**Background**
A builder of machines for window makers needs a welding and corner cleaning line for PVC window frames and sashes. Its customers now carry warm frames between separate machines, which strains the welds and takes two people. Bars arrive mitred at 45 degrees and 3 mm over length at each end. Finished frames go on to tables 900 mm high.

**Goals**
- Weld, cool, machine for the handle and clean all four corners, with no lifting between stations.
- 100 frames in an eight-hour shift.
- Frame sides from 500 to 2,700 mm, in any pairing.
- Profiles 65 to 100 mm wide and 40 to 150 mm high, lying flat.
- Frames up to 70 kg, with steel reinforcement.
- Handle machining: three 12 mm holes at 21.5 mm pitch and a lock slot 12 mm wide, also through the steel.

**Constraints**
- 20 lines a year.
- Plot 15.5 m by 6.2 m, under a clear height of 3 m.
- At most 4.5 t in all, and 2 t for any unit, which is the usual forklift's limit.
- Supply: 400 V three-phase, 22 kW, and air at 6 bar.
- Indoor workshop with PVC chips and dust. The user provides chip extraction and a light barrier round the line.
- Any emergency stop halts the whole line. Guards over cutting tools stay locked until the tools are at rest.

The maker has a machine-building works with welding, turning, grinding, sheet work, sawing, coating, assembly and a mill that takes 3 m at a time. Outside suppliers provide castings, forgings, mouldings, extrusions, motion parts and electrical equipment.

**Design reasoning**

**What a frame asks of the line**

A hundred frames a shift leaves 288 s for each, or 72 s a corner at the cleaner. I allow 80 s for one weld, from loading to release. The worst frame is 2,700 square and weighs 70 kg. It is also empty in the middle, which decides how it can be turned.

**Where the cleaner stands**

A cleaner at the end of the flow needs 3.8 m for the frame's diagonal, 1.8 m for itself and 2.7 m for an unloading table. With 8.3 m of welder and cooling table, that makes 16.6 m, which is too long. I put the cleaner behind the line, between a turning table and an unloading table. A seated frame then spreads 1.91 m to each side, over tables that reach 2.44 and 2.96 m. The line is 13.8 m long.

**One heat for four corners**

One welding head would take 4 × 80 = 320 s. Two heads take 160 s, but their second heat closes the frame against joints that have already set. Four heads weld everything at once.

An upright welder saves floor. However, the heads reach about 0.8 m outside the frame, so it would stand 2.7 + 1.6 = 4.3 m high. The welder therefore lies flat.

**Three screws set the size**

The rear beam is fixed. The front beam moves across the line, and one head slides along each beam. Each travel is 2,580 mm, for sides of 420 to 3,000.

A 40 mm press cylinder gives 1,257 mm² × 0.6 MPa = 754 N, so the front beam must hold 1,508 N. A 4 N m servo alone gives about 710 N through a 32 mm lead. With a 3:1 gearbox it gives 2,015 N.

At 300 mm/s the screw turns at 562 rpm. Over 2,780 mm its safe limit, 80 % of the whirling speed, is near 780 rpm with both ends clamped, but near 540 with one end merely supported. Both ends therefore get double-row bearings. At three times rated torque the coupling sees 34 N m. The 18 N m type that suits the cleaner would fail, so these axes get a short 60 N m one.

One screw, off to one side, drives the front beam. At a 2,700 frame the two press forces twist the beam with about 920 N m. Guide blocks 250 mm apart on two rails take this as some 1.8 kN each. A second screw would remove the twist, but would need synchronising.

**Melting both bars alike**

Each head has two sliding halves, one for each bar. A sizing plate swings into the open mitre, the bars are laid against it and clamped, and the hot plate replaces it. In small frames the sizing plates' arcs cross, so they swing in diagonal pairs.

The hot plate is PTFE-coated aluminium, 330 × 200 × 20 mm, with 2 kW of cartridges. Its 3.4 kg needs about 6 minutes to reach 250 °C, before losses (3.4 × 900 × 225 / 2,000 = 344 s). It floats 4 mm, so the moving bar pushes it on to the other one. Dowels and sprung screws let it grow.

The C45 tables and clamp pads have bevelled mitre edges, which close to 1.4 mm and limit the weld bead.

**Cooling and the handle holes**

Two belts lift the frame 10 mm clear of the welder's tables, then lower it to 900 mm. Seven belt lanes carry it over the cooling table. Their drive gives 52 N m / 0.047 m = 1.1 kN, against some 210 N of frame friction at a coefficient of 0.3.

Levers draw a sash against a datum strip, and shoes hold it down. Three drills and a slot router travel on a rack behind the fence, with 710 N of drive. The middle drill leads by 6 mm, so at most two cut steel together. They share 1,870 N of feed, and a third foot under the rear lane helps to take that thrust.

**Turning a frame with nothing in the middle**

A central turntable would need arms reaching 1.35 m to every side. Instead, two carriers under the tables each grip one bar.

Carrying the frame clear of the tables would load the shoulder with 687 N × (0.8 + 1.165) m = 1,350 N m. An estimated 280 from arm, swivel and jaw takes that past its 1,600 N m bearing. So the gripped bar rides 15 mm up and the far side slides on the tables. Even with the full 70 kg at the jaw, the shoulder sees 676 N m plus the same 280. The bending stress in the 100 × 60 × 4 arm then stays below 956 N m / 24 cm³ = 40 MPa.

Turning needs about 0.3 × 343 N × 2.7 m = 278 N m; the swivel gives 499. The lift has 1,870 N for roughly 1 kN. Travel has 710 N. A 200 J absorber at each end stops 400 kg at 1 m/s.

**Eleven tools at one corner**

Two fences form a 90 degree seat at 915 mm, the height of the gripped bar. Upper and lower banks hold a saw, three routers, four seam knives and three corner knives. Each seam knife stands 0.3 mm out from a shoe that follows the profile. Long cylinders lift the upper tools over a 170 mm profile while the saw cuts.

Each bank moves 450 mm across and 300 mm vertically. Its screws, of 10 mm lead, give 1,357 N each, against some 420 N for the heavier bank's weight. The vertical servos have brakes.

**Steelwork for twenty lines**

Cast beds need a pattern for every shape. At 20 a year I use sawn S235 box section and laser-cut plate, welded. The long rails, the racks and the cleaner's rails sit on strips milled after welding and masked for coating. The carriers' 3,280 mm rails exceed the mill's reach, so their strips are in two lengths.

Covers and cabinets are 2 mm DC01, flat, folded or rolled. Bearing blocks and motor lanterns are bored 6061. Knives are hardened and ground O1. Rails, screws, servos, cylinders, belts and controls are bought.

**Cables, air and stopping**

Energy chains serve the front beam, both sliding heads, both carriers and the handle unit. The carriers' power and air continue through their rotary actuators. One cable joins the cleaner's and the welder's stop circuits. Any of three emergency stops takes torque off all drives and vents the air. The hood stays locked until two monitors find the saw and the routers at rest.

**Building and servicing it**

The cleaner comes first, then the tables. The carriers slide in under these from their outer ends, one of them from the cooling table's side, so the cooling table follows, then the welder and console. The cleaner's seat plates are reamed and dowelled once their fences are square. Lanterns go on before couplings, whose clamp screws are reached through 20 mm holes. Chip trays pull out to the left, and the switchgear has its own side door.

**Verdict on the brief**

- **Frame sizes:** the welder meets 500 to 2,700. Unaided handling is missed for frames whose longer side is under 850, which go to the cleaner by hand. For the largest frames the whole turning path is to be tested. Half way into the seat, a 2,700 frame's far corner lies 3,672 mm in front of the rear fences, and its side would overlap the keyboard tray of a console between the tables by about 120 mm. The console therefore stands in front of the unloading table. Its nearest corner is 2,122 mm to the left of the cleaner's middle and 2,936 in front of the fences, which clears that side by (2,122 + 2,936 − 3,672) / √2 = 980 mm. On the way out the frame must lie straight before it moves left over the unloading table. With its rear side 45 mm in front of the fences, it then passes the console by 2,936 − 45 − 2,700 = 191 mm. If it still turned there, its corner could strike the console, so this is to be tested too. Will the buyer accept hand feeding under 850, or should a smaller carrier be developed?
- **Profiles:** met. The jaws take 55 to 120 wide, and the clamps and cleaner 30 to 170 high. The cleaner's inner clamps must be moved to a second set of holes above 95 wide.
- **70 kg:** met in the carriers' arm, lift cylinder and shoulder bearing by the sums above; their jaws' hold on the bar while it turns, their guide rails and stands, and the sliding friction are to be tested.
- **Handle machining:** the pattern is to be tested in PVC for the drills' wander, at every height, as the same long drills serve low profiles too. Their reach is enough for 150 mm: they are 142 mm long and end their stroke 18 mm above the belts, with their 5 mm collars at 18 + 142 − 5 = 155 mm. Drills of 87 mm, on a column 55 mm lower, would stop at 100, but under the same side force the longer ones bend (142 / 87)³ = 4.3 times as far. Drilling steel is to be tested, at about 935 N a drill. The slot is missed in steel, for which its cutter's 528 m/min is too fast. It needs a geared spindle of about 100 m/min / 0.0377 m = 2,650 rpm, which slows work in PVC and is to be tested for chatter. It also needs a stronger feed, as its cylinder gives 314 mm² × 0.6 MPa = 188 N, a fifth of a drill's.
- **100 frames a shift:** to be tested, with the shutter's wait for the tools at each corner. A frame over about 2.35 m, held at the downstream stops, still overlaps the discharge belts and delays the next. How long it may stay there within the 288 s must be worked out, and whether its welds are then cool enough to clean is to be tested.
- **Plot and height:** met, at 13.8 × 5.5 m with the front beam fully out, and 2.2 m high.
- **Mass:** met by estimate, at 3,690 kg in all and 1,665 for the welder; to be weighed.
- **Hand-over at 900 mm and 20 a year:** met, as the tables' bars have their tops at 900 mm and no made piece needs a pattern or mould.
- **Supply:** 400 V and 6 bar are met. The 22 kW is to be tested: heaters and motors add up to 24.8 kW, or 21.8 without the three size-setting servos. The controller must still be programmed to switch the hot plates off when the draw nears 22 kW, which leaves 24.8 − 8 = 16.8 before the motors' losses; the real draw and the plates' temperature are to be measured.
- **Stops and guards:** the stops are met in the circuit. The guards are missed: the handle unit's tools have none, and the cleaner's 215 mm mouth stays open, so both rely on the user's light barrier. The hood's lock waits for the routers as well as the saw, as a monitor on the saw alone would free it while they still turn. The routers' monitor reads three motors on one inverter, which is to be tested. The handle unit needs a locked hood, with standstill monitoring of its drills and its router. The mouth needs a shutter in slats, which drop on to the bars and down to the seat between them, as a straight edge would leave the frame's height open. It must stay locked until the tools rest, and the gaps left in it and in the handle unit's hood must be worked out.

Two weak spots stay open. The carriers' travels overlap, and only the controller keeps them apart; they need a hard-wired interlock that stops both before they meet. The cleaner's vertical screws have no bellows against chips; these must be added, and their closed length worked out against the 300 mm stroke.

The model that follows has neither the mouth's shutter, nor the handle unit's hood and monitors, nor the slot's geared spindle and stronger feed, nor the carriers' interlock and the screws' bellows. These must be worked out and put into it before any line is built. The power limit belongs to the controls' programming.

design.py (build123d, millimetres) builds the pieces and their assembly, and ends with product, the parts list, where each made piece names the folder of its shop programs. Part 1 of 7:

FILE: design.py
"""PVC window line: four-head welder, cooling table with handle unit, turning station and CNC corner cleaner."""

import math
from collections import defaultdict
from contextlib import contextmanager
from dataclasses import dataclass, replace
from functools import cache
from itertools import accumulate, groupby

from build123d import *


X, Y, Z = Vector(1, 0, 0), Vector(0, 1, 0), Vector(0, 0, 1)

# ---------------------------------------------------------------- stock and standard parts
WORK_Z = 900  # top of the bars and belts; the rear fence is y = 0, the cleaner's middle x = 0
PLATE, HEAVY, SHEET, CAP = 12, 20, 2, 4
TUBE_40, TUBE_40_STOUT, TUBE_50, TUBE_60, TUBE_60_STOUT = (40, 40, 1.5), (40, 40, 3), (50, 50, 2), (60, 60, 3), (60, 60, 8)
# Screws in moving groups, and all set screws, are fitted with medium threadlocker
CLEAR = {3: 3.4, 4: 4.5, 5: 5.5, 6: 6.6, 8: 9, 10: 11}
PITCH = {3: 0.5, 4: 0.7, 5: 0.8, 6: 1, 8: 1.25, 10: 1.5, 12: 1.75, 20: 2.5}
ROD_PITCH = {10: 1.25, 12: 1.25, 22: 1.5}  # ISO 6432 and ISO 15552 rod ends and noses
CAP_HEADS = {3: (5.5, 2.5), 4: (7, 3), 5: (8.5, 4), 6: (10, 5), 8: (13, 6)}  # ISO 4762: head, key
BUTTON_HOLE = 22.5  # IEC 60947-5-1
RIVET_NUT = (9, 14, 8)  # M6, for walls under 6: hole, length, thread
KEY, KEYWAY_FLOOR, KEYWAY_TOP = (6, 28), 6.5, 12.8  # DIN 6885 on a shaft of 20
AIR_BAR = 6

RAIL_W, RAIL_H, GUIDE_H, GUIDE_W, GUIDE_L, GUIDE_HOLES = 23, 18, 33, 48, 59, (-17.5, 17.5)  # ball rail guide, size 25
RAIL_SEAT_Z = 9  # under a rail screw's head
RAILS = {  # length, screws; not every hole of the 60 pitch is drawn
    "Long rail": (2920, range(-1440, 1441, 240)),
    "Carrier rail": (3280, range(-1620, 1621, 360)),
    "Cross rail": (400, (-180, -60, 0, 120)),
    "Clamp rail": (300, (-115, 5, 125)),
    "Heater rail": (320, (-120, 0, 60)),
    "Lift rail": (350, (-90, -30, 90, 150)),
    "Belt rail": (180, (-60, 60)),
    "Cleaner Y rail": (760, (-360, -120, 120, 360)),
    "Cleaner Z rail": (500, (-240, 0, 240)),
}
CYLINDER_W, CYLINDER_BOLTS, CYLINDER_PILOT, CYLINDER_REACH, CYLINDER_THREAD = 54, 38, 35, 30, 24  # ISO 15552, bore 40
STRIP, RACK_STRIP = (25, 10), (20, 10)  # rails and racks lie on welded strips, which are milled flat with their weldment
BIG_BORE, BIG_W, BIG_BOLTS, BIG_DEAD, BIG_REACH = 63, 76, 56.5, 49, 8  # ISO 21287
LIFT_REACH, ROD_NUT_T, COUPLER_L = 19, 6, 40
VANE_DRIVES = {  # width, depth, depth over the flange, N m, the way into its tapped holes, their places
    "Sizing drive": (60, 45, 55, 5, (0, -1, 0), ((-18, 30, 22), (18, 30, 22))),
    "Lever drive": (100, 75, 90, 20, (0, 0, 1), ((-35, -35, 0), (35, 35, 0))),
}
VANE_BOLTS = ((-16, 0), (16, 0))
JOINT, JOINT_BOLTS = (130, 60), ((-48, 0), (48, 0))  # where weldments are bolted together, so that each can be coated and shipped
GUIDED = {  # guided cylinders by bore: width, thickness, length, plate's underside and top, screw, its places
    20: (83, 37, 117, 8, 28, 5, ((-15, -60), (15, -60))),
    50: (148, 64, 125, 12, 28, 8, ((-25, -75), (25, -75))),
}
GUIDED_GRIP = {20: 30, 50: 49}  # under their screws' heads
TOOL_STROKE, TOOL_FACE, TOOL_HOLES = 80, 38, ((-12, 18), (12, 18))
TOOL_CYLINDERS = {"Tool cylinder": TOOL_STROKE, "Long tool cylinder": 2 * TOOL_STROKE}  # the long ones lift the upper tools over a profile of 170 while the saw cuts
SERVO_W, SERVO_PILOT, SERVO_BOLTS, SERVO_SHAFT = 80, 70, 63.6, (19, 35)  # 80 flange, bolt circle 90
JOURNAL, THRUST_BEARING, BEARING_PROUD = 20, (47, 20.6), 5  # 3204; it stands out of its block, and centres the lantern
LANE_BEARING_BOLTS, LANE_BEARING_T = ((-35.75, 0), (35.75, 0)), 5  # flange unit PFL 204
BLOCK_W, BLOCK_H, BLOCK_T, BLOCK_BOLTS, LANTERN_L = 110, 90, 30, (-45, 45), 75
LOCK_THREAD_L, STUB_D = 9, 15  # a ball screw's end, beyond its bearing
WELDER_COUPLING, WELDER_HUB_L, WELDER_BELLOWS_D = (66, 56), 20, 60  # inside the lantern
KEY_HOLE, KEY_HOLES_Z = 20, (23, 57)  # a key reaches the clamp screws of either coupling
NUT_T, NUT_BOLTS, OVER_TRAVEL = 25, (-30, 30), 2.5  # past the end of its range, a nut meets a buffer
BALL_SCREWS = {  # diameter, lead, nut body, flange, flange thickness, nut length, flange screw, its radius, bracket width, drop
    32: (32, 32, 50, 80, 12, 80, 8, 32.5, 90, 108),
    25: (25, 10, 40, 62, 10, 65, 6, 25.5, 80, 58),
}
CHAIN_W, CHAIN_H, CHAIN_Z, CHAIN_HOSE, CHAIN_HOSES, CHAIN_BOLTS = 70, 35, 19, 26, (-18.5, 18.5), (-12, 12)
TRAY, TRAY_ARM = (80, 40, 3), (40, 10, 240)
TRAYS = {"Long chain tray": (2500, 1230), "Chain tray": (1700, 1600)}  # length, place of the chain's anchor
HINGE_OFF, HINGE_L, HINGE_OPEN, HINGES = 6, 50, 110, {"Hinge": 1, "Heavy hinge": 2}  # each hinge's scale
CAM_DEPTH, CAM, KEEPER, KEEPER_IN, KEEPER_PLAY = 32, (38, 19, 4), 40, 23, 0.6  # door locks
EARTH_STUD_H = 12
LEG_Z, FOOT_TRAVEL = 70, 15

# ---------------------------------------------------------------- turning and unloading tables
BAR_Z = WORK_Z - TUBE_40[1]
UNLOAD_X, TURN_X, INNER_X, LEG_X = 2960, 2440, 645, 890
FRONT_Y, MID_Y, BACK_Y, REAR_Y, POST_Y = -2670, -1500, -560, -60, 40
WIDE_BARS = (FRONT_Y, -2250, -1850, MID_Y, -1130)
CLOSE_BARS = range(-760, REAR_Y + 1, 100)
SLOT_Y, SLOT_W = -980, 80  # the carriers' stems pass the inner rails here
# A corner is fed into the cleaner along one of three slots between the middle bars
FEED_X, COMB_X, COMB_RAILS, MIDDLE_BEAM_Y = 530, (35, 485), (110, 410), -150
POCKET_X, POCKET_BARS = 2100, CLOSE_BARS[:2]  # here the loader rises to fetch a small frame
LOW_BRACE_Z, FRONT_BRACE_Z = 150, 450
FENCE, FENCE_Z, FENCE_GAP, FENCE_POST_H, POST_BOLTS = (120, 20, 2.5), 965, 495, 190, (-35, 35)
UNLOAD_POSTS, TURN_POSTS = (2940, 1850, 790), (TURN_X, 1640, 790)
UNLOAD_CELL_X, TURN_CELL_X, SENSOR_PITCH, SENSOR_L = 2690, 2200, 1, 45
FENCE_CELL_Z = WORK_Z + 22

# ---------------------------------------------------------------- rack axes: carriers and handle unit
RACK_BEAM, RACK_BEAM_L, RACK_GAUGE, RACK_CAP = (200, 100, 5), 3320, 75, (175, 10)
RACK_DROP = STRIP[1] + RACK_BEAM[1]  # from the rails' seats to the beam's underside
RACK, RACK_HOLES, RACK_HOLE_Y, RACK_Y, PINION_D = 24, range(-1575, 1576, 450), 8, -50, 64  # module 2, 32 teeth
GEAR_AT, GEAR_BOLTS, GEAR_PILOT = (-55, 4), 100, 70
RACK_TRAY_Y, RACK_CHAIN_X = 142, -160
# A beam's cap takes a rubber buffer for the handle unit, or a shock absorber for a carrier
BUFFER_YS, BUFFER_Z = {"Buffer": 0, "Shock absorber": -30}, GUIDE_H + PLATE / 2
ABSORBER, ABSORBER_PITCH, ABSORBER_STROKE, ABSORBER_PROUD = (25, 115), 1.5, 25, 2.5
# The carriers lie under the bars. Each has travel, lift, an arm that reaches toward the cleaner, a swivel and a jaw
CARRIER_Z, CARRIER_OFF, CARRIER_BLOCKS = 330, 200, (-150, 40)
CARRIER_PLATE = ((-185, -115), (75, -115), (75, 100), (-110, 100), (-110, 175), (-185, 175))
CARRIER_SOLE, CARRIER_FEET, CARRIER_ANCHORS, CARRIER_POSTS = (120, 440, -70), (-265, 115), (-210, -155), (-1400, 100, 1300)
LOADER_X, LOADER_AT, LOADER_SPAN = 950, -500, (-1445, 1555)
UNLOADER_X, UNLOADER_AT, UNLOADER_SPAN = -1000, 1450, (-1445, 1555)
DROP_X, DROP_PLATE = 55, ((-285, -140), (-115, -140), (-115, 45), (100, 45), (100, 65), (-115, 225), (-285, 225))
DROP_CHEEK = ((DROP_X, -130), (DROP_X, 140), (-175, 55), (-175, 23))
LIFT_STROKE, LIFT_GAUGE, LIFT_RAIL_Z, LIFT_BLOCKS, LIFT_W, LIFT_PLATE_Z = 125, 62, 45, (-100, 60), 170, -115
LIFT_FACE_X, LIFT_ROD_X, SHOULDER_X = DROP_X + HEAVY + STRIP[1] + GUIDE_H, 175, 230
LIFT_FOOT_Z = DROP_PLATE[0][1] + HEAVY
LIFT_TABLE_Z = LIFT_FOOT_Z + BIG_DEAD + LIFT_STROKE + BIG_REACH + COUPLER_L
ROTARY_W, ROTARY_H, ROTARY_FOOT, ROTARY_BOLTS, ROTARY_CIRCLE, ROTARY_PILOT, ROTARY_MOTOR = 170, 130, 15, 150, 100, 40, (245, 62)
ROTARY_D, ROTARY_TORQUE, ROTARY_SPEED, ROTARY_SPAN = 160, 2.4 * 260 * 0.8, 3000 * 6 / 260, (-225, 225)
LIFT_FOOT, LIFT_GUSSET = (145, 74), ((0, 0), (0, -160), (20, -160), (170, -20), (170, 0))
ARM_L, ARM_SECTION, ARM_SPAN, ARM_DROP = 800, (100, 60, 4), (75, 690), 67  # the swivel hangs lower than the shoulder
SHOULDER_PLATE, STEM_FLANGE_D = ((0, 0), 140, (-170, 0), 120), 130
SHELF_T, SHELF_GAP, STEM = 10, 5, (34, 50)
CLEAN_Z = WORK_Z + SHELF_GAP + SHELF_T  # a gripped bar rides over the tables at this height, and so lies the cleaner's seat
GRIP_X, JAW_OPEN, JAW_STROKE, PAD_T = 185, 130, 75, 3  # from the swivel's axis to the fixed jaw; profiles 55 to 120 wide
FINGER, FIXED_FINGER_T, FINGER_HOLES, JAW_T = (200, 55, 16), HEAVY, ((-45, 0), (45, 0)), 10
GRIPPER, GRIPPER_BOLTS = (115, 150, 60), (85, 130)
JAW_X = GRIP_X - JAW_OPEN - PAD_T - FINGER[2]
GRIPPER_X = JAW_X - JAW_T - GRIPPER[0] / 2

# ---------------------------------------------------------------- cooling table
COOL_X, COOL_Y, COOL_TOP = (2850, 5490), (-2675, -1620, -565), 790
LANE, LANE_Y, LANE_X, LANE_GAP, LANE_BOLTS = (40, 90, 4), (-2530, -1860, -1210, -860, -600, -320, -45), (2545, 5690), 60, ((100, -22), (100, 22))
PULLEY_D, PULLEY_W, PULLEY_HUB, BELT_W, BELT_T = 94, 36, (46, 14), 30, 3
PULLEY_Z = WORK_Z - BELT_T - PULLEY_D / 2
PULLEY_BORE, MOTOR_PULLEY_BORE, PULLEY_STEPS = JOURNAL + 0.03, 15.03, ((PULLEY_D, PULLEY_W), (PULLEY_HUB[0], PULLEY_W + PULLEY_HUB[1]))
THRUST_SEAT, LANTERN_SEAT, LANTERN_LAND = THRUST_BEARING[0] - 0.02, THRUST_BEARING[0] + 0.02, 10  # a press fit and a slip fit
TAKE_UP = (-30, 10)  # the idlers' slots: out to stretch a belt by 0.8 %, in to slacken it
LANE_CLIP, LANE_CLIP_X, LANE_CLIP_Z, LANE_CLIP_BOLTS = (40, 20, 4), 4180, 39, ((-12, -5), (12, -5))  # a guide beside the belt
LANE_RISE = 1.8  # the belt slides on the lane's top
SHAFT_Y = (-2610, -10)
WORM_Y, WORM_HUB, WORM_BOLTS, TORQUE_BUSH = -460, 118, ((-35, -75), (35, -75)), (22, PLATE + 1)
STOPS_X, STOPS_Y, MIDDLE_RAIL_X = (3300, 4850), (-1400, -185), 4170
STOP_Z, STOP_FINGER, STOP_BOLTS, STOP_PLATE, BEARER_L, LANE_PROP_X = 800, (110, 30, 50), (-40, 40), (100, 90), 330, 4100
COOL_FENCE_X, COOL_FENCE_Z, COOL_POSTS = (2540, 5815), 1015, (2560, 5785)
STOP_BOX_Z, STOP_BOX_BOLTS = 920, (-42, 42)  # an emergency stop behind the fence
# Two levers draw a sash against a stiff strip under the fence, which is the handle unit's datum
DATUM, DATUM_X, DATUM_Y, DATUM_Z, DATUM_BRACKETS = (15, 40), (2700, 5600), -3, 876, range(3000, 5401, 600)
DATUM_BRACKET = ((60, 722), (60, 798), (15, 798), (15, DATUM_Z), (-15, DATUM_Z), (-15, COOL_TOP), (-80, COOL_TOP), (-80, 880), (-180, 880), (-180, 780), (-80, 730))
LEVER_AT, LEVER_SWING, LEVERS_X, CELLS_X, CELL_TAB, CELL_AT = (-130, 830), 105, DATUM_BRACKETS[1:3], DATUM_BRACKETS[1::3], (40, 30), (-110, 870)
LEVER = ((-26, -24), (24, -24), (24, 10), (35, 70), (75, 82), (75, 100), (20, 100), (-26, 20))
HANDLE_BEAM, HANDLE_AT, HANDLE_SPAN, HANDLE_BLOCKS = (4145, 160, 820), 35, (-1450, 1350), (-150, 190)
PORTAL_X, PORTAL_W, DECK_Z, DRILL_Y, DRILL_STROKE, DRILL_AT = 120, 198, 261, -148, 170, 120
HANDLE_NOSE = ((231, -20), (285, -20), (285, 20), (231, 20))  # it meets the buffer before the portal reaches the stop box
HANDLE_PLATE = ((-185, -99), (-5, -99), (9, -135), (231, -135), *HANDLE_NOSE, (231, 130), (-110, 130), (-110, 175), (-185, 175))
CHEEK = ((-125, 45), (130, 45), (130, 225), (-30, 430), (-180, 445), (-255, 370), (-255, 270), (-125, 270))
HANDLE_PITCH, SLOT_ROUTER_Y, SLOT_CUTTER_L = 21.5, 5, 75  # the slot runs 62 deep, and the holes, 40 from the sash's edge, pass through it
HOLD_DOWN_AT, SHOE = (-208, 310), (70, 40, 8)  # a shoe on each side of the drills presses the sash down
VALVE_TRAY, TIE_ROD_AT = (222, 370, 105), (-5, 370)

# ---------------------------------------------------------------- welder, from the profile tables down
WELD_Z = 1000
HALF_Z = WELD_Z - 2 * PLATE
CARRIAGE_Z = HALF_Z - GUIDE_H - PLATE
BEAM_TOP = CARRIAGE_Z - GUIDE_H - PLATE
BEAM, BEAM_GAUGE, SEAT_W = (160, 180, 8), 50, 30
BEAM_Z = BEAM_TOP - BEAM[1]
SADDLE_RISER, SADDLE_T, SADDLE_BLOCKS = (100, 50, 5), 20, (-125, 125)
SADDLE_Z = BEAM_Z - SADDLE_RISER[1] - SADDLE_T
BASE_TOP = SADDLE_Z - GUIDE_H - PLATE
BASE_BEAM, CROSS_BEAM = (100, 160, 8), (100, 200, 6)
BASE_X, BASE_GAUGE, BASE_Y, CROSS_Y, CROSS_L = 7935, 690, (-3480, 410), (-3315, -1650, -1130, -50), 1482
CROSS_TOP = BASE_TOP - BASE_BEAM[1]
SPLAY_H, SPLAY_X, SOLE, FOOT_X = 140, 604, (320, 110, 20), 840
SOLE_Z = CROSS_TOP - CROSS_BEAM[1] - SPLAY_H - SOLE[2]
SADDLE = (-155, 65, 320)  # inward and outward of the rail, length
RISER_FLANGE, RISER_BOLTS = (180, 160), (140, 110)  # the rear beam is bolted to the base
BASE_RAIL_Y, BASE_SCREW_Y, BASE_NUT_Y, Y_CHAIN_X = -1912, -1787, 125, 8745
REAR_BEAM_Y, FRONT_BEAM_Y = 150, -2865
REAR_BEAM_X, FRONT_BEAM_X = (6100, 9850), (6030, 9705)
HEAD_X, BEAM_RAIL_X, LONG_SCREW_L = (6755, 9255), 7595, 2780
SCREW_V = BEAM[0] / 2 + PLATE + BLOCK_H / 2
FRAME_MIN, FRAME_MAX = 420, 3000
BEAM_TRAY_X, BEAM_TRAY_V, BEAM_LOOP_X = 6080, 240, 6205
HANGER_X, TIE_Z, HANGER_L = 490, 560, 250
GEAR_PLATE, APRON_X = (210, 150), 6345
JUNCTION_X, JUNCTION = 8050, (190, 180, 215)

BELT_V, BELT_X, BELT_LIFT, BELT_AT = -340, (5800, 9420), WELD_Z - WORK_Z + 10, 75  # the belts lift the weld beads clear of the tables
BELT_LIFTS, LIFT_V, LIFT_LUG, LUG_BOLTS, MOTOR_PLATE_BOLTS = (6275, 9060), 60, (60, 30, 65), (-20, 20), (-35, 35)
LUG_Z, BELT_GUIDES, BELT_BLOCK_Z, GUIDE_FOOT, GUIDE_HEAD = -15, (6800, 9200), 741, (60, 60), (60, 40)
BELT_MOTOR, BELT_MOTOR_BOLTS, MOTOR_PULLEY, DRIVE_TRACK = (335, -113), ((0, -42), (0, 42)), (50, 22), 48

# A head's sizes count from its mitre line: u outward along the beam, v outward across it.
CARRIAGE = ((-205, -155), (130, -155), (130, 190), (190, 190), (190, 280), (80, 320), (-120, 320), (-140, 400), (-205, 400))
HEAD_BLOCKS, HEAD_NUT_U, HEAD_CHAIN_U = (-170, 70), -50, 150
CROSS_RAIL_U, PRESS_RAIL_U, CROSS_RAIL_V, HALF_BLOCKS = 95, -110, 45, (82, 210)
CROSS_STROKE, PRESS_STROKE, CROSS_ROD_U, PRESS_ROD_U, HALF_EDGE_V, ROD_LUG = 160, 200, 30, -55, 250, (40, 30, 25)
# The press half closes across the beam, so its tooling stands off from the mirror image of the cross half's.
# Closed, both fences meet on the joint's line, and the knives leave a seam of 1.4, which is set at the press rod's nut.
PRESS_SHIFT = (16, 24)
FRAME_V = PRESS_SHIFT[1] - PRESS_STROKE  # the welded frame's edge
CROSS_PLATE = ((-133, -150), (320, -150), (380, -115), (380, 235), (330, 305), (275, 250), (2, 250), (2, -15))
CROSS_WINDOW = (255, -35, 110, 130)
PRESS_PLATE = ((-174, -96), (-121, -96), (-4, 21), (-4, 250), (-174, 250))
PROFILE_TABLE = ((-150, -120), (-137, -120), (-20, -3), (-20, 25), (-150, 25))
BEAD_BEVEL = 45  # the mitre edges of tables and pads are the knives that limit the weld bead
PROFILE_FENCE, FENCE_BOLTS = (25, 20, 130), ((-130, 12.5), (-40, 12.5))
CLAMP_AT, CLAMP_STROKE = (-110, 45), 185
COLUMN, COLUMN_H, CLAMP_RAIL_Z, SLIDER, PAD_BOLTS = (70, 70, 6), 357, 200, (110, 50, 100), (-40, 40)
CLAMP_BLOCKS, DRILL_BLOCKS = (SLIDER[2] / 2,), (15, 75)  # over the slider's underside; the drills stand off their rail, and run on two blocks
COLUMN_Y = SLIDER[1] / 2 + GUIDE_H
SLIDER_Z = COLUMN_H + PLATE - CYLINDER_REACH - SLIDER[2]
CLAMP_PAD = ((-55, -165), (-27, -165), (90, -48), (90, -30), (55, 25), (-55, 25))
HOT_PLATE, HOT_PLATE_AT, HOT_STROKE, HEATER = (330, 200, 20), (60, WELD_Z - 5), 250, (12.5, 195)
HEATER_BORES, HEATER_BORE_D = (55, 170, 250), 12.7  # two cartridges lie behind the weld face, and the third feeds the mounting end
HEATER_SCREWS = [(a + b) / 2 for a, b in zip(HEATER_BORES, HEATER_BORES[1:])]
HEATER_CARRIER, HEATER_RAIL_S, HEATER_S, HEATER_BOLTS, INSULATOR_T = (70, 50, 80), 225, 350, (-25, 25), 8
# The hot plate enters 2 clear of both bars. It floats, so that the long bar pushes it on to the short one and both melt alike
HOT_PLATE_N, FLOAT, FLOAT_BOLTS, FLOAT_PINS = -3, (14, 4, 12), ((-28, -14), (-28, 14)), ((0, -14), (0, 14))  # FLOAT: base, travel, table
HEATER_N = HOT_PLATE_N + HOT_PLATE[2] / 2 + INSULATOR_T + sum(FLOAT) + HEATER_CARRIER[0] / 2
NOSE_PLATE, HOT_PINS, SPRING_WASHER_T = (50, 85, 20), ((0, -14), (0, 14)), 5
# The sizing plate swings down into the open mitre, and both bars are laid against it before they are clamped
BURN_OFF = 6  # a bar is cut 3 long at each end
SIZING_N, SIZING_S, SIZING_Z = (PRESS_SHIFT[0] - BURN_OFF / 2) / math.sqrt(2), -80, COLUMN_H - VANE_DRIVES["Sizing drive"][0] / 2
SIZING_PLATE = ((-24, -24), (24, -24), (24, 310), (-55, 310), (-55, 240), (-24, 200))
SIZING_BRACKET = ((15, -137), (15, -83), (-12, -56), (-58, -99))
GUARD_U, GUARD_BOLTS = 375, ((-90, 22), (120, 22))
GUARD_WALL = ((-131, 4), (160, 4), (215, 70), (215, 210), (175, 260), (175, 400), (120, 435), (-131, 395))
GUARD_FOOT, GUARD_TOP = (-120, 150, 34), 56
GUARD_FRONT = ((0, 0), (385, 0), (370, 70), (330, 105), (250, 95), (200, 120), (0, 120))
STAND_AT, STAND_TOP, STAND_BARS, STAND_BAR_L, CABINET_BOLTS = (-180, 375), 1480, (1110, 1460), 355, (-90, 170)
CABINET, MAIN_CABINET_W, CABINET_U, CABINET_V, CABINET_Z, DOOR_DEPTH, PANEL_T = (450, 600, 175), 560, -185, 400, 1375, 18, 5
CABLE_HOLE, GLAND_US, GLAND_V, LOCK_IN = 80, (-70, 150), 514, 45
EARTH_AT, AIR_Z = (-270, 50), 25  # a cabinet's stud, and its hoses over the panel
MAIN_SWITCH_AT, LAMP_U, AERIAL_U, DOOR_BUTTON_Z = (-50, 90), 230, 305, -75
VENT_HOLE, VENTS = 120, {"Cabinet fan": (-120, -190), "Outlet filter": (120, 190)}  # in the main door

# What the cabinets hold: width, height, depth, grams, colour, rating
DEVICES = {
    "Valve island": (160, 90, 70, 1300, "#b9bcbe plastic", "fieldbus valve island 24 V with check valves, throttles and a proportional valve"),
    "Terminal rack": (130, 90, 145, 700, "#8f9294 plastic", "terminal rack with keyed plugs, motor fuses, earth bar and air manifold"),
    "Heater controller": (70, 110, 100, 450, "black plastic", "PID controller with fuse and solid-state relay 230 V 16 A"),
    "Servo drive": (60, 160, 150, 1400, "black plastic", "servo drive 1 kW 230 V 6 A, 18 A peak, with safe torque off and brake output"),
    "Inverter": (70, 150, 140, 1300, "#3a3d40 plastic", "frequency inverter 2.2 kW 400 V with safe torque off, heat sink and fan"),
    "Small inverter": (70, 150, 130, 1000, "#3a3d40 plastic", "frequency inverter 0.75 kW 400 V with safe torque off, heat sink and fan"),
    "Power supply": (60, 130, 120, 1000, "aluminium", "power supply 400 V to 24 V 10 A"),
    "Breaker": (90, 100, 90, 900, "#d8d8d4 plastic", "circuit breaker and contactor 400 V 32 A with terminals and earth stud"),
    "Safety relay": (45, 100, 115, 300, "#e0c020 plastic", "dual-channel safety relay 24 V"),
    "Standstill monitor": (45, 100, 115, 300, "#e0c020 plastic", "safe standstill monitor 24 V for a 400 V motor"),
    "Controller": (150, 110, 90, 900, "#3a3d40 plastic", "CNC controller with fieldbus inputs and outputs 24 V 15 W"),
    "Air unit": (70, 170, 80, 900, "#b9bcbe plastic", "filter regulator with dump valve 24 V"),
    "Lubricator": (90, 170, 100, 1600, "#b9bcbe plastic", "central lubrication pump 24 V"),
}
DEVICE_LUG, LOOM_Z = 3.5, 165
HEAD_GEAR = (("Terminal rack", 150, -60), ("Valve island", -70, -180), ("Heater controller", -110, -20))  # by u, and height over the cabinet's middle
MAIN_GEAR = (*HEAD_GEAR, *(("Servo drive", u, 175) for u in (-120, -45, 30)), ("Small inverter", 110, 175), ("Small inverter", 200, 175), ("Power supply", 300, 175),
             ("Breaker", 275, -20), ("Safety relay", 240, -185), ("Air unit", 305, -180))
CLEANER_GEAR = (("Terminal rack", 270, -375), *(("Small inverter", x, 410) for x in (-290, -180)), *(("Inverter", x, 410) for x in (-20, 130, 280)),
                *(("Servo drive", x, 205) for x in range(-290, 211, 100)), *(("Servo drive", x, 10) for x in range(-290, 111, 100)),
                ("Controller", -230, -175), ("Standstill monitor", -110, -175), ("Safety relay", -45, -175), ("Breaker", 60, -175), ("Power supply", 165, -175),
                ("Standstill monitor", 240, -175),  # for the routers; the other one is the saw's
                ("Valve island", -200, -375), ("Air unit", -20, -375), ("Lubricator", 115, -375))  # what runs warm stands at the top
BOARD, BOARD_HOLES, BOARD_AT, BOARD_PLUGS, BOARD_REEDS, STANDOFF_H = (100, 70, 1.6), (90, 60), (0, -30), (25, -25), -35, 10

PENDANT_X, PENDANT_REACH, ARM_Z, ARM_TUBE, ELBOW_REACH, SOCKET = 9790, 670, 1750, (60, 3), 70, 40
SWIVEL_BOLTS, SWIVEL_H, SWIVEL_STOP, PENDANT_SWING, PENDANT_HOLE, PENDANT_HOLE_Z = (-45, 45), 70, (27, 16), (-90, 45), 25, 800
GLAND, ARM_WAY = (20, 1.5), 48
PENDANT_W, PENDANT_TOP = 460, 1650
PENDANT_SKIN = ((60, PENDANT_TOP - 1), (-35, PENDANT_TOP - 1), (-35, 1330), (-70, 1295), (-70, 1170), (60, 1170))
PENDANT_SCREEN, PENDANT_SCREEN_Z = (456, 285), 1495
PENDANT_BUTTONS = (("Green button", -125), ("Yellow button", -80), ("Blue button", -35), ("Orange button", 10), ("Emergency stop", 110))
PENDANT_BUTTON_Z, PENDANT_TRAY, PENDANT_TRAY_TILT, PENDANT_BARS = 1235, (540, 240, 30), 18, (1200, 1610)
PENDANT_TRAY_AT, COUPLING_BOLTS, COVER_BAR, COVER_BOLTS = (-85, 1160), (-62, 62), (30, 10), (-190, 190)
DOUBLER_Y, DOUBLER_T = (-31, 55), 6  # a plate under the pendant's top takes the coupling's screws
KEYBOARD, KEYBOARD_BOLTS, KEYBOARD_X, MOUSE_X = (350, 130, 18), (-140, 140), -65, 170

# ---------------------------------------------------------------- corner cleaner
CLEANER_W, CLEANER_Y, CLEANER_Z = 620, (-100, 1680), (70, 2080)
POST_X, POST_YS, MAST_X, MAST_YS = 590, (-70, 450, 1650), 335, (450, 1030)
PANEL_ZS, PANEL_OFF, CROSS_HOLES = (200, 800, 1250, 1950), 15, (-450, 450)
MOUTH_Y, MOUTH_Z, SEAT_T, WINDOW_BAR_Z = 22, (897, 1130), 15, 1360
SEAT_Z = CLEAN_Z - SEAT_T
APEX_Y = 480  # the two fences meet here at 90 degrees
SEAT, SEAT_LEAD_IN = ((40, -60), (485, -60), (485, 418), (180, 418), (110, 370), (40, 370)), (3, 30)  # the front edge's height, and the angle of its ramp
SEAT_BOLTS, SEAT_DOWELS = ((MAST_X, -10), (MAST_X, 100), (MAST_X, 350), (MAST_X, 400)), ((MAST_X, 30), (MAST_X, 375))  # reamed once both fences are set square
DOWEL_TIGHT, DOWEL_FREE, SEAT_CELL = 7.98, 8.02, (250, 22)
SEAT_FENCE = ((200, 0), (645, 0), (645, 115), (470, 115), (470, 25), (295, 25), (295, 60), (200, 60))
TOP_CLAMP_S, INNER_CLAMP_S, INNER_TILT, INNER_TIP, INNER_SLOT = 400, 390, 30, (95, -5), (104, 109, 12)
INNER_SETTINGS = (0, 25)  # two sets of holes: profiles 55 to 95 wide, or 80 to 120
INNER_FINGER = ((-20, 5), (20, 5), (20, 163), (0, 175), (-20, 140))
INNER_BRACKET = ((140, -SEAT_T), (230, -SEAT_T), (285, -227), (180, -227))
SLIDE_RISER, SLIDE_GAUGE, Y_PLATE_W, Z_PLATE_W = (50, 60, 4), 82, 220, 260
SLIDE_SEAT_Z = SLIDE_RISER[1] + STRIP[1]
SLIDE_H = SLIDE_SEAT_Z + GUIDE_H + PLATE
Y_SLIDE_AT, Y_STROKE, Y_AT, Y_BLOCKS = 740, 450, -80, (-115, 115)
Z_STROKE, Z_AT, Z_BLOCKS, UPPER_Z, LOWER_Z = 300, -130, (-60, 60), 1480, 620
TOOL_PLATE_X = -63
TOOL_Y, UPPER_TOOL_Z, LOWER_TOOL_Z = range(-490, -149, 85), -110, 10
UPPER_VALVES, LOWER_VALVES = (-278, -55), (-278, 62)
# Corner knives pare the inner corner, over and under the rebate; the knives shave the seam on the face and on the rebate.
UPPER_TOOLS, LOWER_TOOLS = ("corner knife", "knife", "router", "knife", "angle router"), ("corner knife", "knife", "router", "knife", "corner knife")
UPPER_TOOL_PLATE = ((-535, -120), (-535, 10), (-135, 30), (-110, 90), (110, 90), (110, -320), (-50, -320), (-110, -120))
LOWER_TOOL_PLATE = ((-535, 125), (-535, 0), (-135, 0), (-110, -90), (110, -90), (110, 90), (-100, 125))
KNIFE_SHANK, KNIFE_T, HOLDER = ((-20, 70), (-20, 5), (20, 5), (20, 70), (8, 100)), 6, (40, 25, 22)
KNIFE_EDGE, KNIFE_HOOK, KNIFE_RAKE, KNIFE_CLEARANCE = (-12, 130), 22, 20, 10  # the edge lies across the seam, and is drawn toward the fences
GROOVE, SHOE_R = 0.3, 18  # a knife stands out so far from its shoe, which the cylinder presses on the profile's face
CORNER_KNIFE, CORNER_BEVEL = ((-20, 5), (20, 5), (20, 115), (-20, 130)), 45  # its front is ground to a V of 90 degrees
SAW_FLANGE_STEPS, SAW_PINS = ((90, 6), (54, 12)), ((-21, 0), (21, 0))  # pin holes 2/7/42
SAW, SAW_AT, SAW_FLANGE, SAW_BOLTS = (250, 30, 3.2, 80), (30, -440), (90, 12), ((-50, 150), (50, 150), (-50, 260), (50, 260))
HOOD, HOOD_RADIUS, HOOD_EDGE = ((-102, 2088), (-215, 2088), (-325, 1560), (-325, MOUTH_Z[1])), 3600, 20
WINDOW, WINDOW_Z, WINDOW_LAP = (850, 485, 70), 1583, 20
HOOD_HINGES, DOOR_HINGES = (WINDOW_BAR_Z, 1900), (1050, 1870)  # a bar stiffens the hood at each hinge
HINGE_SCREW_ZS = (WINDOW_BAR_Z - 65, WINDOW_BAR_Z + 65)  # screws over and under the hood's lower hinge hold its sheet to the post
DOOR, DOOR_AT = (1136, 1121, 20), (1050, 1457.5)
DOOR_FANS, DOOR_LOCKS, DOOR_SWITCH, FAN_HOLE = ((1320, 1800), (1030, 1150)), ((800, 1815), (800, 1150)), (1165, 1405), 200
REAR_BAR_Z, DOOR_KEEPER_L, HOOD_BAR, HOOD_LOCK = 865, 275, (40, 10), (50, 27)
DOOR_EARTH, HOOD_EARTH, STRAP_RISE = (1530, 960), (-190, 1500), 120
# The side door opens on a closed switch cabinet; its cables leave through its floor
SWITCH_X, SWITCH_Y, SWITCH_Z = (MAST_X + 30, CLEANER_W - DOOR[2] - 1), (POST_YS[1] + 30, POST_YS[2] - 31), (REAR_BAR_Z + 30, CLEANER_Z[1] - 61)
CABLE_ENTRY, CABLE_ENTRY_AT, FLOOR_GROMMETS = (135, 140), (447, 1140), ((420, 640), (480, 1530))
CLEANER_PANEL, CLEANER_PANEL_AT, ROOF_LAMP = (740, 1020), (870, 1490), (455, -15)
INLET_AT, OUTLET_AT = (480, 300), (477, 260)
# Two chip trays run under the open frame, and pull out to the left
CHIP_TRAY, CHIP_TRAYS_Y, RUNNER, RUNNER_PLAY, HANDLE_BOLTS = (1180, 430, 52), (195, 705), (30, 60, 3), 1, (-60, 60)
CHIP_ROOF = ((MAST_X - 30 - SHEET / 2, 830), (MAST_X - 30 - SHEET / 2, 790), (200, 740))  # over the lower Y slide

# ---------------------------------------------------------------- console
CONSOLE_AT, CONSOLE_TURN, CONSOLE_W = (-2400, -3502, 0), -52, 550  # clear of a frame of 2700 that turns into the seat
CONSOLE_FRONT = ((1, 70), (1, 100), (155, 150), (155, 900), (232, 925), (428, 1495), (565, 1455))
CONSOLE_BACK = ((566, 1450), (500, 1130), (345, 800), (345, 420), (455, 71))
CONSOLE_TOE, CONSOLE_BASE, CONSOLE_SILLS, CONSOLE_BARS = 120, (556, 455, 10), (500, 350), (460, 760)
OUTRIGGER, OUTRIGGER_X, ANCHOR_HOLE = (50, 20, 260), 200, 14  # behind the console, against tipping
CONSOLE_SCREEN, CONSOLE_SCREEN_AT, CONSOLE_TRAY, CONSOLE_TRAY_Z = (436, 360), 385, (550, 175, 28), 885
CONSOLE_BUTTONS = (("Green button", -98, 160), ("Green button", -150, 112), ("Green button", -95, 112), ("Emergency stop", 5, 140),
                   ("Green button", 92, 160), ("Green button", 153, 160), ("Green button", 214, 160))

LEAD, HOSE, EARTH = "#9a9c9e plastic", "#c5ccd2 plastic", "#9db52a plastic"
STEEL, SHEET_STEEL, ALUMINIUM = "mild steel S235", "steel DC01", "aluminium 6061-T6"
GREY, DARK, BLUE, BLACK, ZINC, ANODISED = "#c9cdc8 paint", "#a4a7a3 paint", "#4a79a8 paint", "#26282b paint", "zinc steel", "aluminium"


# ================================================================ features that many pieces share
PIECES, MAKERS, MIRROR_PLANE = {}, {}, {}


def listed(name, words, mirror_plane):
    def enter(make):
        PIECES[name], MAKERS[name], MIRROR_PLANE[name] = words, cache(make), mirror_plane
        return MAKERS[name]
    return enter


def made(name, material=STEEL, finish=GREY, even="x", **words):
    """Lists a piece that the shop makes. even: the axis across which it is its own mirror image."""
    return listed(name, {"folder": name.lower().replace(" ", "_").replace("-", "_"), "material": material, "finish": finish, **words}, even)


def bought(name, sold_as, grams=None, finish="steel", material="steel", even="x", **words):
    """Lists a bought piece. female, male: {diameter: pitch} of its threads."""
    return listed(name, {"bought": sold_as, "material": material, "finish": finish, **({"grams": grams} if grams else {}), **words}, even)


def coarse(*sizes):
    return {d: PITCH[d] for d in sizes}


def corners(w, h=None):
    return [(i * w / 2, k * (h or w) / 2) for i in (-1, 1) for k in (-1, 1)]


def bolt_circle(d, count):
    return [(d / 2 * math.cos(2 * math.pi * k / count), d / 2 * math.sin(2 * math.pi * k / count)) for k in range(count)]


def level(points, z):
    return [(x, y, z) for x, y in points]


def outline(points, radius=0):
    with BuildSketch() as sketch:
        Polygon(*points, align=None)
        if radius:
            fillet(sketch.vertices(), radius)
    return sketch.sketch


def oblong(w, h, radius=0, at=(0, 0)):
    with BuildSketch() as sketch:
        with Locations(at):
            RectangleRounded(w, h, radius) if radius else Rectangle(w, h)
    return sketch.sketch


def box_section(w, h, wall):
    with BuildSketch() as sketch:
        RectangleRounded(w, h, 2 * wall)
        RectangleRounded(w - 2 * wall, h - 2 * wall, wall, mode=Mode.SUBTRACT)
    return sketch.sketch


def raise_up(sketch, height, z=0, mode=Mode.ADD):
    extrude(Pos(0, 0, z) * sketch, height, dir=Z, mode=mode)


def cuboid(x0, x1, y0, y1, z0, z1, mode=Mode.ADD):
    with Locations((x0, y0, z0)):
        Box(x1 - x0, y1 - y0, z1 - z0, align=Align.MIN, mode=mode)


def rounds(d, places, way, length, mode=Mode.ADD):
    with Locations(*[Plane(Vector(at), z_dir=way) for at in places]):
        Cylinder(d / 2, length, align=(Align.CENTER, Align.CENTER, Align.MIN), mode=mode)


def holes(d, places, way, depth):
    rounds(d, places, way, depth, Mode.SUBTRACT)


def through(d, points, thickness):
    holes(d, level(points, 0), Z, thickness)


def blind_holes(d, places, way, depth):
    """Drilled holes that end in the drill's point."""
    holes(d, places, way, depth)
    with Locations(*[Plane(Vector(at) + way * depth, z_dir=way) for at in places]):
        Cone(d / 2, 0, 0.3 * d, align=(Align.CENTER, Align.CENTER, Align.MIN), mode=Mode.SUBTRACT)


def blind_taps(d, places, way, depth, pitch=None):
    pitch = pitch or PITCH[d]
    blind_holes(round(d - pitch + 0.001, 1), places, way, depth + 3 * pitch)
    holes(d, places, way, depth)


def spun(points):
    """Revolves a half section of (radius, z) about z."""
    revolve(Plane.XZ * outline(points), Axis.Z)


def tube(section, length, places=(), d=6):
    """A sawn box section along z; places: (x, z) of the holes in its +y wall."""
    with BuildPart() as part:
        raise_up(box_section(*section), length)
        if places:
            holes(d, [(x, section[1] / 2, z) for x, z in places], -Y, section[2] + 1)
    return part.part


def plate(sketch, thickness, *hole_sets):
    """A flat piece on z = 0; each hole set is (diameter, points)."""
    with BuildPart() as part:
        raise_up(sketch, thickness)
        for d, points in hole_sets:
            through(d, points, thickness)
    return part.part


def seat_strip(section, length, screws):
    """A bar along z with M6 holes, counted from its middle; its +y face is milled after welding."""
    with BuildPart() as part:
        raise_up(oblong(*section), length)
        holes(6, [(0, -section[1] / 2, length / 2 + x) for x in screws], Y, section[1])
    return part.part


def countersinks(d, places, out):
    """For ISO 10642 screws; out: the way that their heads face."""
    with Locations(*[Plane(Vector(at), z_dir=out) for at in places]):
        CounterSinkHole(CLEAR[d] / 2, 1.125 * d, counter_sink_angle=90)


def flange(a, b, face, t):
    """Folds a flange up from the edge a-b of a sheet on z = 0, inside radius t. Its face is drawn from b toward a."""
    a, b = Vector(*a), Vector(*b)
    along = (b - a).normalized()
    revolve(Face(Wire.make_polygon([a, b, b + Z * t, a + Z * t])), Axis(a + Z * 2 * t, -along), 90)
    out = along.cross(Z)
    extrude(Plane(b + out * 2 * t + Z * 2 * t, x_dir=-along, z_dir=-out) * face, t, dir=-out)


def pan(w, h, depth, t):
    """A sheet with four flanges, w x h x depth outside; its corners close to a gap for welding."""
    ring = [(i * (w / 2 - 2 * t), k * (h / 2 - 2 * t)) for i, k in ((-1, -1), (1, -1), (1, 1), (-1, 1))]
    raise_up(outline(ring), t)
    for a, b in zip(ring, ring[1:] + ring[:1]):
        length, high = math.dist(a, b), depth - 2 * t
        flange(a, b, outline(((0, 0), (length, 0), (length + t - 0.3, t), (length + t - 0.3, high), (0.3 - t, high), (0.3 - t, t))), t)


def offset_line(points, radii, off):
    """The edges of a polyline with rounded corners, moved off to its left."""
    points = [Vector(*p) for p in points]
    ways = [(b - a).normalized() for a, b in zip(points, points[1:])]
    start, edges = points[0] + Z.cross(ways[0]) * off, []
    for corner, into, out, radius in zip(points[1:], ways, ways[1:], radii):
        side = math.copysign(1, into.cross(out).Z)
        centre = corner - into * radius * math.tan(math.radians(into.get_angle(out)) / 2) + Z.cross(into) * radius * side
        arc = [centre - Z.cross(way).normalized() * (radius * side - off) for way in (into, into + out, out)]
        edges += [Edge.make_line(start, arc[0]), Edge.make_three_point_arc(*arc)]
        start = arc[2]
    return edges + [Edge.make_line(start, points[-1] + Z.cross(ways[-1]) * off)]


def band(points, t, radii=None, off=0):
    """The section of a folded sheet about its middle line."""
    radii = radii or [1.5 * t] * len(points)
    left, right = offset_line(points, radii, off + t / 2), offset_line(points, radii, off - t / 2)
    return Face(Wire([*left, *right, Edge.make_line(left[0] @ 0, right[0] @ 0), Edge.make_line(left[-1] @ 1, right[-1] @ 1)]))


def across(section, width, mode=Mode.ADD):
    """Extrudes a section of (y, z) along x, to both sides."""
    extrude(Plane.YZ * section, width / 2, both=True, mode=mode)


def loop_section(a, d_a, b, d_b):
    """The outline that a belt takes round two pulleys."""
    a, b = Vector(*a), Vector(*b)
    along = (b - a).normalized()
    lean = (d_a - d_b) / 2 / (b - a).length
    up, down = (along * lean + Z.cross(along) * side * math.sqrt(1 - lean ** 2) for side in (1, -1))
    return Face(Wire([Edge.make_line(a + up * d_a / 2, b + up * d_b / 2), Edge.make_three_point_arc(b + up * d_b / 2, b + along * d_b / 2, b + down * d_b / 2),
                      Edge.make_line(b + down * d_b / 2, a + down * d_a / 2), Edge.make_three_point_arc(a + down * d_a / 2, a - along * d_a / 2, a + up * d_a / 2)]))


def belt(far, width, d_far=PULLEY_D):
    with BuildPart() as part:
        extrude(loop_section((0, 0), PULLEY_D + 2 * BELT_T, far, d_far + 2 * BELT_T), width / 2, both=True)
        extrude(loop_section((0, 0), PULLEY_D, far, d_far), width / 2, both=True, mode=Mode.SUBTRACT)
    return part.part


def hexagon(flats, low, high):
    with BuildSketch() as sketch:
        RegularPolygon(flats / 2, 6, major_radius=False)
    raise_up(sketch.sketch, high - low, low)


def sleeve(bore, outside, length):
    with BuildPart() as part:
        spun(((bore / 2, 0), (outside / 2, 0), (outside / 2, length), (bore / 2, length)))
    return part.part


def other_hand(piece):
    with BuildPart() as part:
        add(piece)
        mirror(about=Plane.YZ, mode=Mode.REPLACE)
    return part.part


def guide_holes(along, gauge):
    """The screws of guide blocks at each place along two rails."""
    return [(x, side * gauge + y) for x in along for side in (-1, 1) for y in GUIDE_HOLES]


def gear_holes(gear):
    return [(x, y + side * (DEVICES[name][1] / 2 + 7)) for name, x, y in gear for side in (-1, 1)]

def around(at, points):
    return [(at[0] + x, at[1] + y) for x, y in points]


# ================================================================ bought parts
def cap_screw(d, length):
    head, key = CAP_HEADS[d]
    with BuildPart() as part:
        spun(((0, -length), (d / 2, -length), (d / 2, 0), (head / 2, 0), (head / 2, d), (0, d)))
        with BuildSketch(Plane.XY.offset(d)):
            RegularPolygon(key / 2, 6, major_radius=False)
        extrude(amount=-0.55 * d, mode=Mode.SUBTRACT)
    return part.part


for size in ("M3x6", "M4x8", "M5x16", "M5x20", "M5x40", "M5x45", "M5x60", "M6x12", "M6x16", "M6x20", "M6x25", "M6x30", "M6x40", "M6x60", "M6x80", "M6x100",
             "M8x16", "M8x20", "M8x25", "M8x30", "M8x35", "M8x60", "M8x100"):
    listed(f"Screw {size}", {"bought": f"ISO4762 {size}"}, "x")(lambda size=size: cap_screw(*map(int, size[1:].split("x"))))


def button_screw(length):
    with BuildPart() as part:
        spun(((0, -length), (3, -length), (3, 0), (5.25, 0), (5.25, 0.5), (4.75, 1.3), (2.3, 3.3), (0, 3.3)))
        with BuildSketch(Plane.XY.offset(3.3)):
            RegularPolygon(2, 6, major_radius=False)
        extrude(amount=-2, mode=Mode.SUBTRACT)
    return part.part


for name, length in (("Panel screw", 10), ("Cover screw", 16)):
    listed(name, {"bought": f"ISO7380 M6x{length}", "finish": ZINC}, "x")(lambda length=length: button_screw(length))


@bought("Rivet nut", "blind rivet nut M6 with reduced head", finish=ZINC, female=coarse(6))
def make_rivet_nut():
    """Its head and the bulge that setting raises behind the wall aren't drawn"""
    d, length, thread = RIVET_NUT
    with BuildPart() as part:
        spun(((3, -length), (d / 2, -length), (d / 2, 0), (3.6, 0), (3.6, thread - length), (3, thread - length)))
    return part.part


def nut(d, flats, height, collar=None):
    """collar: diameter, start and end of its flange or its nylon ring."""
    with BuildPart() as part:
        hexagon(flats, 0, height)
        if collar:
            rounds(collar[0], [(0, 0, collar[1])], Z, collar[2] - collar[1])
        through(d, [(0, 0)], 2 * height)
    return part.part


listed("Nut M6", {"bought": "ISO7040 M6"}, "x")(lambda: nut(6, 10, 5.2, (8.8, 5.2, 7)))
listed("Rod nut", {"bought": "ISO4035 M12x1.25"}, "x")(lambda: nut(12, 18, ROD_NUT_T))
bought("Axle nut", "serrated flange nut M12, DIN 6923", finish=ZINC, female=coarse(12))(lambda: nut(12, 18, 12, (26, 0, 2)))


@bought("Earth stud", "earthing weld stud M6 with nut and toothed washer", finish=ZINC)
def make_earth_stud():
    with BuildPart() as part:
        spun(((0, 0), (7, 0), (7, 2), (3, 2), (3, EARTH_STUD_H), (0, EARTH_STUD_H)))
        hexagon(10, 4, 9)
    return part.part


@bought("Key", "parallel key 6 x 6 x 28, DIN 6885", material="steel C45")
def make_key():
    return plate(oblong(KEY[0], KEY[0]), KEY[1])


@bought("Drive shaft", "keyed shaft 20 h6 with keyway 6, DIN 6885, cut to length", material="steel C45")
def make_drive_shaft():
    with BuildPart() as part:
        rounds(JOURNAL, [(0, 0, 0)], Z, SHAFT_Y[1] - SHAFT_Y[0])
        cuboid(KEYWAY_FLOOR, JOURNAL, -KEY[0] / 2, KEY[0] / 2, 0, SHAFT_Y[1] - SHAFT_Y[0], Mode.SUBTRACT)
    return part.part


def countersunk_screw(d, length, key):
    with BuildPart() as part:
        spun(((0, -length), (d / 2, -length), (d / 2, -0.62 * d), (1.12 * d, 0), (0, 0)))
        with BuildSketch():
            RegularPolygon(key / 2, 6, major_radius=False)
        extrude(amount=-0.42 * d, mode=Mode.SUBTRACT)
    return part.part


def dowel(d, length):
    with BuildPart() as part:
        spun(((0, 0), (d / 2 - 0.3, 0), (d / 2, 1), (d / 2, length - 1), (d / 2 - 0.3, length), (0, length)))
    return part.part


listed("Pad screw", {"bought": "ISO10642 M6x25"}, "x")(lambda: countersunk_screw(6, 25, 4))
listed("Seat screw", {"bought": "ISO10642 M8x25"}, "x")(lambda: countersunk_screw(8, 25, 5))
listed("Seat dowel", {"bought": "ISO2338 8x24"}, "x")(lambda: dowel(8, 24))
listed("Hot plate dowel", {"bought": "ISO2338 5x30"}, "x")(lambda: dowel(5, 30))
bought("Spring washer", "captive stack of heat-resistant disc springs on a load washer, M6", finish="blackened steel")(lambda: sleeve(6.4, 18, SPRING_WASHER_T))


@listed("Set screw", {"bought": "ISO4026 M6x10"}, "x")
def make_set_screw():
    with BuildPart() as part:
        spun(((0, -10), (2.4, -10), (3, -9.4), (3, 0), (0, 0)))
        with BuildSketch():
            RegularPolygon(1.5, 6, major_radius=False)
        extrude(amount=-3.9, mode=Mode.SUBTRACT)
    return part.part


def foot(pad, high, d, seat):
    """seat: the underside of the plate that its lock nut bears on."""
    top = seat + d + FOOT_TRAVEL
    with BuildPart() as part:
        spun(((0, 0), (pad / 2, 0), (pad / 2, high / 2), (d, high), (d / 2, high), (d / 2, top), (0, top)))
        for z in (high, seat - 0.8 * d):
            hexagon(1.5 * d, z, z + 0.8 * d)
    return part.part


@bought("Table foot", "levelling foot M12 with lock nut, pad 56", 230, ZINC, male=coarse(12))
def make_table_foot():
    return foot(56, 22, 12, LEG_Z - PLATE)


@bought("Machine foot", "levelling foot M20 with lock nut, pad 110", 980, ZINC, male=coarse(20))
def make_machine_foot():
    return foot(110, 26, 20, SOLE_Z)


def rail(length, screws):
    with BuildPart() as part:
        half = ((RAIL_W / 2, 0), (RAIL_W / 2, 6), (RAIL_W / 2 - 2.5, 9), (RAIL_W / 2 - 2.5, 11), (RAIL_W / 2, 14), (RAIL_W / 2, RAIL_H))
        across(outline((*half, *((-y, z) for y, z in half[::-1]))), length)
        holes(7, [(x, 0, 0) for x in screws], Z, RAIL_H)
        holes(11, [(x, 0, RAIL_SEAT_Z) for x in screws], Z, RAIL_H)
    return part.part


for name, (length, screws) in RAILS.items():
    bought(name, "ball rail guide size 25", round(2.67 * length), even="y")(lambda length=length, screws=screws: rail(length, screws))


@bought("Guide block", "ball rail guide size 25", 250, female=coarse(6))
def make_guide_block():
    with BuildPart() as part:
        cuboid(-18, 18, -GUIDE_W / 2, GUIDE_W / 2, 7, GUIDE_H)
        cuboid(-GUIDE_L / 2, GUIDE_L / 2, 1 - GUIDE_W / 2, GUIDE_W / 2 - 1, 7, GUIDE_H - 1)  # end caps with wipers
        cuboid(-GUIDE_L, GUIDE_L, -RAIL_W / 2 - 0.05, RAIL_W / 2 + 0.05, 0, RAIL_H + 0.05, Mode.SUBTRACT)
        holes(6, [(0, y, GUIDE_H) for y in GUIDE_HOLES], -Z, 12)
    return part.part


def barrel(length):
    with BuildPart() as part:
        raise_up(oblong(CYLINDER_W - 3, CYLINDER_W - 3, 10), length)
        for z in (0, length - 28):
            raise_up(oblong(CYLINDER_W, CYLINDER_W, 5), 28, z)
        rounds(CYLINDER_PILOT, [(0, 0, 0)], -Z, 11)
        holes(16.1, [(0, 0, -11)], Z, length)
        holes(6, level(corners(CYLINDER_BOLTS), 0), Z, 16)
    return part.part


def piston_rod(length, reach):
    with BuildPart() as part:
        spun(((0, -reach - CYLINDER_THREAD), (6, -reach - CYLINDER_THREAD), (6, -reach), (8, -reach), (8, length - 15), (0, length - 15)))
    return part.part


ENCODER = "displacement encoder, for positioning"
for name, stroke, dead_length, reach, sensing in (("Cylinder", 200, 105, CYLINDER_REACH, "reed switches"), ("Cross cylinder", CROSS_STROKE, 105, CYLINDER_REACH, "reed switches"),
                                                  ("Lift cylinder", BELT_LIFT, 45, LIFT_REACH, ENCODER), ("Press cylinder", PRESS_STROKE, 105, CYLINDER_REACH, ENCODER)):
    sold_as, length = f"pneumatic cylinder, bore 40, stroke {stroke}, with {sensing}", stroke + dead_length
    bought(name, sold_as, 500 + 2 * stroke, ANODISED, "aluminium", female=coarse(6))(lambda length=length: barrel(length))
    bought(f"{name} rod", sold_as, None, "chrome", male={12: ROD_PITCH[12]})(lambda length=length, reach=reach: piston_rod(length, reach))


def big_barrel(length):
    with BuildPart() as part:
        raise_up(oblong(BIG_W, BIG_W, 6), length)
        holes(16.1, [(0, 0, 0)], Z, length - 11)
        for z, way in ((0, Z), (length, -Z)):
            holes(8, level(corners(BIG_BOLTS), z), way, 16)
    return part.part


for name, rod, stroke, reach in (("Drill cylinder", "Drill cylinder rod", DRILL_STROKE, CYLINDER_REACH), ("Carrier lift", "Carrier lift slide", LIFT_STROKE, BIG_REACH)):
    sold_as, length = f"compact pneumatic cylinder ISO 21287, bore {BIG_BORE}, stroke {stroke}, with reed switches", stroke + BIG_DEAD
    bought(name, sold_as, 700 + 6 * stroke, ANODISED, "aluminium", female=coarse(8))(lambda length=length: big_barrel(length))
    bought(rod, sold_as, None, "chrome", male={12: ROD_PITCH[12]})(lambda length=length, reach=reach: piston_rod(length, reach))


@bought("Rod coupler", "self-aligning rod coupler M12x1.25 with locking insert, 2 mm and 4 degrees of float", 210, ZINC, female={12: ROD_PITCH[12]}, male={12: ROD_PITCH[12]})
def make_rod_coupler():
    with BuildPart() as part:
        spun(((6, 0), (11, 0), (11, 14), (15, 14), (15, COUPLER_L), (6, COUPLER_L), (6, COUPLER_L + 15), (0, COUPLER_L + 15), (0, CYLINDER_THREAD + 2), (6, CYLINDER_THREAD + 2)))
    return part.part


def vane_body(name):
    w, depth, _, _, way, taps = VANE_DRIVES[name]
    with BuildPart() as part:
        raise_up(oblong(w, w, 5), depth)
        holes(20.1, [(0, 0, depth)], -Z, depth - 8)
        holes(6, taps, Vector(way), 12)
    return part.part


def vane_flange(name):
    _, depth, face, _, _, _ = VANE_DRIVES[name]
    with BuildPart() as part:
        spun(((0, 8.1), (10, 8.1), (10, depth + 0.1), (24, depth + 0.1), (24, face), (0, face)))
        holes(6, level(VANE_BOLTS, face), -Z, face - depth)
    return part.part


for name, (w, _, _, torque, _, _) in VANE_DRIVES.items():
    sold_as = f"pneumatic vane cylinder with flange, {torque} Nm, with cushioned stops and reed switches"
    bought(name, sold_as, 120 * torque, ANODISED, "aluminium", female=coarse(6))(lambda name=name: vane_body(name))
    bought(f"{name} flange", sold_as, female=coarse(6))(lambda name=name: vane_flange(name))


HEATER_CYLINDER, FLOAT_UNIT = "pneumatic cylinder ISO 6432, bore 25, stroke 250, with reed switches", "axial compliance unit with ball guides and return spring, stroke 4, 20 N"


@bought("Heater cylinder", HEATER_CYLINDER, 380, "chrome", male={22: ROD_PITCH[22]})
def make_heater_cylinder():
    with BuildPart() as part:
        spun(((5.05, -22), (11, -22), (11, 0), (18, 0), (18, 25), (15, 25), (15, 315), (18, 315), (18, 340), (0, 340), (0, 330), (5.05, 330)))
    return part.part


@bought("Heater cylinder rod", HEATER_CYLINDER, 230, "chrome", threads=[{"male": True, "d": 10, "pitch": ROD_PITCH[10], "from": [0, 0, -28], "to": [0, 0, -50]}])
def make_heater_cylinder_rod():
    with BuildPart() as part:
        rounds(10, [(0, 0, -50)], Z, 375)
    return part.part


@bought("Float base", FLOAT_UNIT, 300, even="y", female=coarse(6))
def make_float_base():
    base, travel, _ = FLOAT
    with BuildPart() as part:
        raise_up(oblong(HEATER_CARRIER[2], HEATER_CARRIER[1], 3), base)
        holes(10.06, level(FLOAT_PINS, base), -Z, 4)
        holes(14.5, level(FLOAT_PINS, base - 4), -Z, travel + 2)
        holes(6, level(FLOAT_BOLTS, 0), Z, 12)
    return part.part


@bought("Float table", FLOAT_UNIT, 250, even="y", female=coarse(6))
def make_float_table():
    base, travel, table = FLOAT
    with BuildPart() as part:
        raise_up(oblong(HEATER_CARRIER[2], HEATER_CARRIER[1], 3), table, base + travel)
        rounds(10, level(FLOAT_PINS, base - 4), Z, travel + 4)
        rounds(14, level(FLOAT_PINS, base - 6), Z, 2)
        through(6, [(s, 0) for s in HEATER_BOLTS], sum(FLOAT))
        holes(4.98, level(HOT_PINS, sum(FLOAT)), -Z, 8)
    return part.part


@bought("Insulator", "mica laminate insulating plate for 500 C, cut and drilled to size", 70, "#b8b4a8 plastic", "mica", even="z")
def make_insulator():
    return plate(oblong(HEATER_CARRIER[2], HEATER_CARRIER[1]), INSULATOR_T, (CLEAR[6], [(s, 0) for s in HEATER_BOLTS]), (5.2, HOT_PINS))


def guided_body(bore, longer):
    w, t, length, _, _, screw, places = GUIDED[bore]
    length += longer
    with BuildPart() as part:
        raise_up(oblong(w, t, 3, (0, t / 2)), length, -length)
        holes(0.4 * bore + 1.1, [(x * w / 3, t / 2, 0) for x in (-1, 0, 1)], -Z, length - 3)
        holes(CLEAR[screw], [(x, 0, z) for x, z in places], Y, t)
        holes(CAP_HEADS[screw][0] + 1, [(x, t, z) for x, z in places], -Y, t - GUIDED_GRIP[bore])
    return part.part


def guided_slide(bore, longer):
    w, t, length, low, high, _, _ = GUIDED[bore]
    with BuildPart() as part:
        raise_up(oblong(w - 2, t - 1, 2, (0, t / 2 + 1.5)), high - low, low)
        rounds(0.4 * bore + 1, [(x * w / 3, t / 2, low) for x in (-1, 0, 1)], -Z, length + longer + low - 5)
        if bore == 20:
            holes(5, [(x, TOOL_FACE, z) for x, z in TOOL_HOLES], -Y, 14)
        else:
            holes(8, [(x, t / 2, high) for x in STOP_BOLTS], -Z, 15)
    return part.part
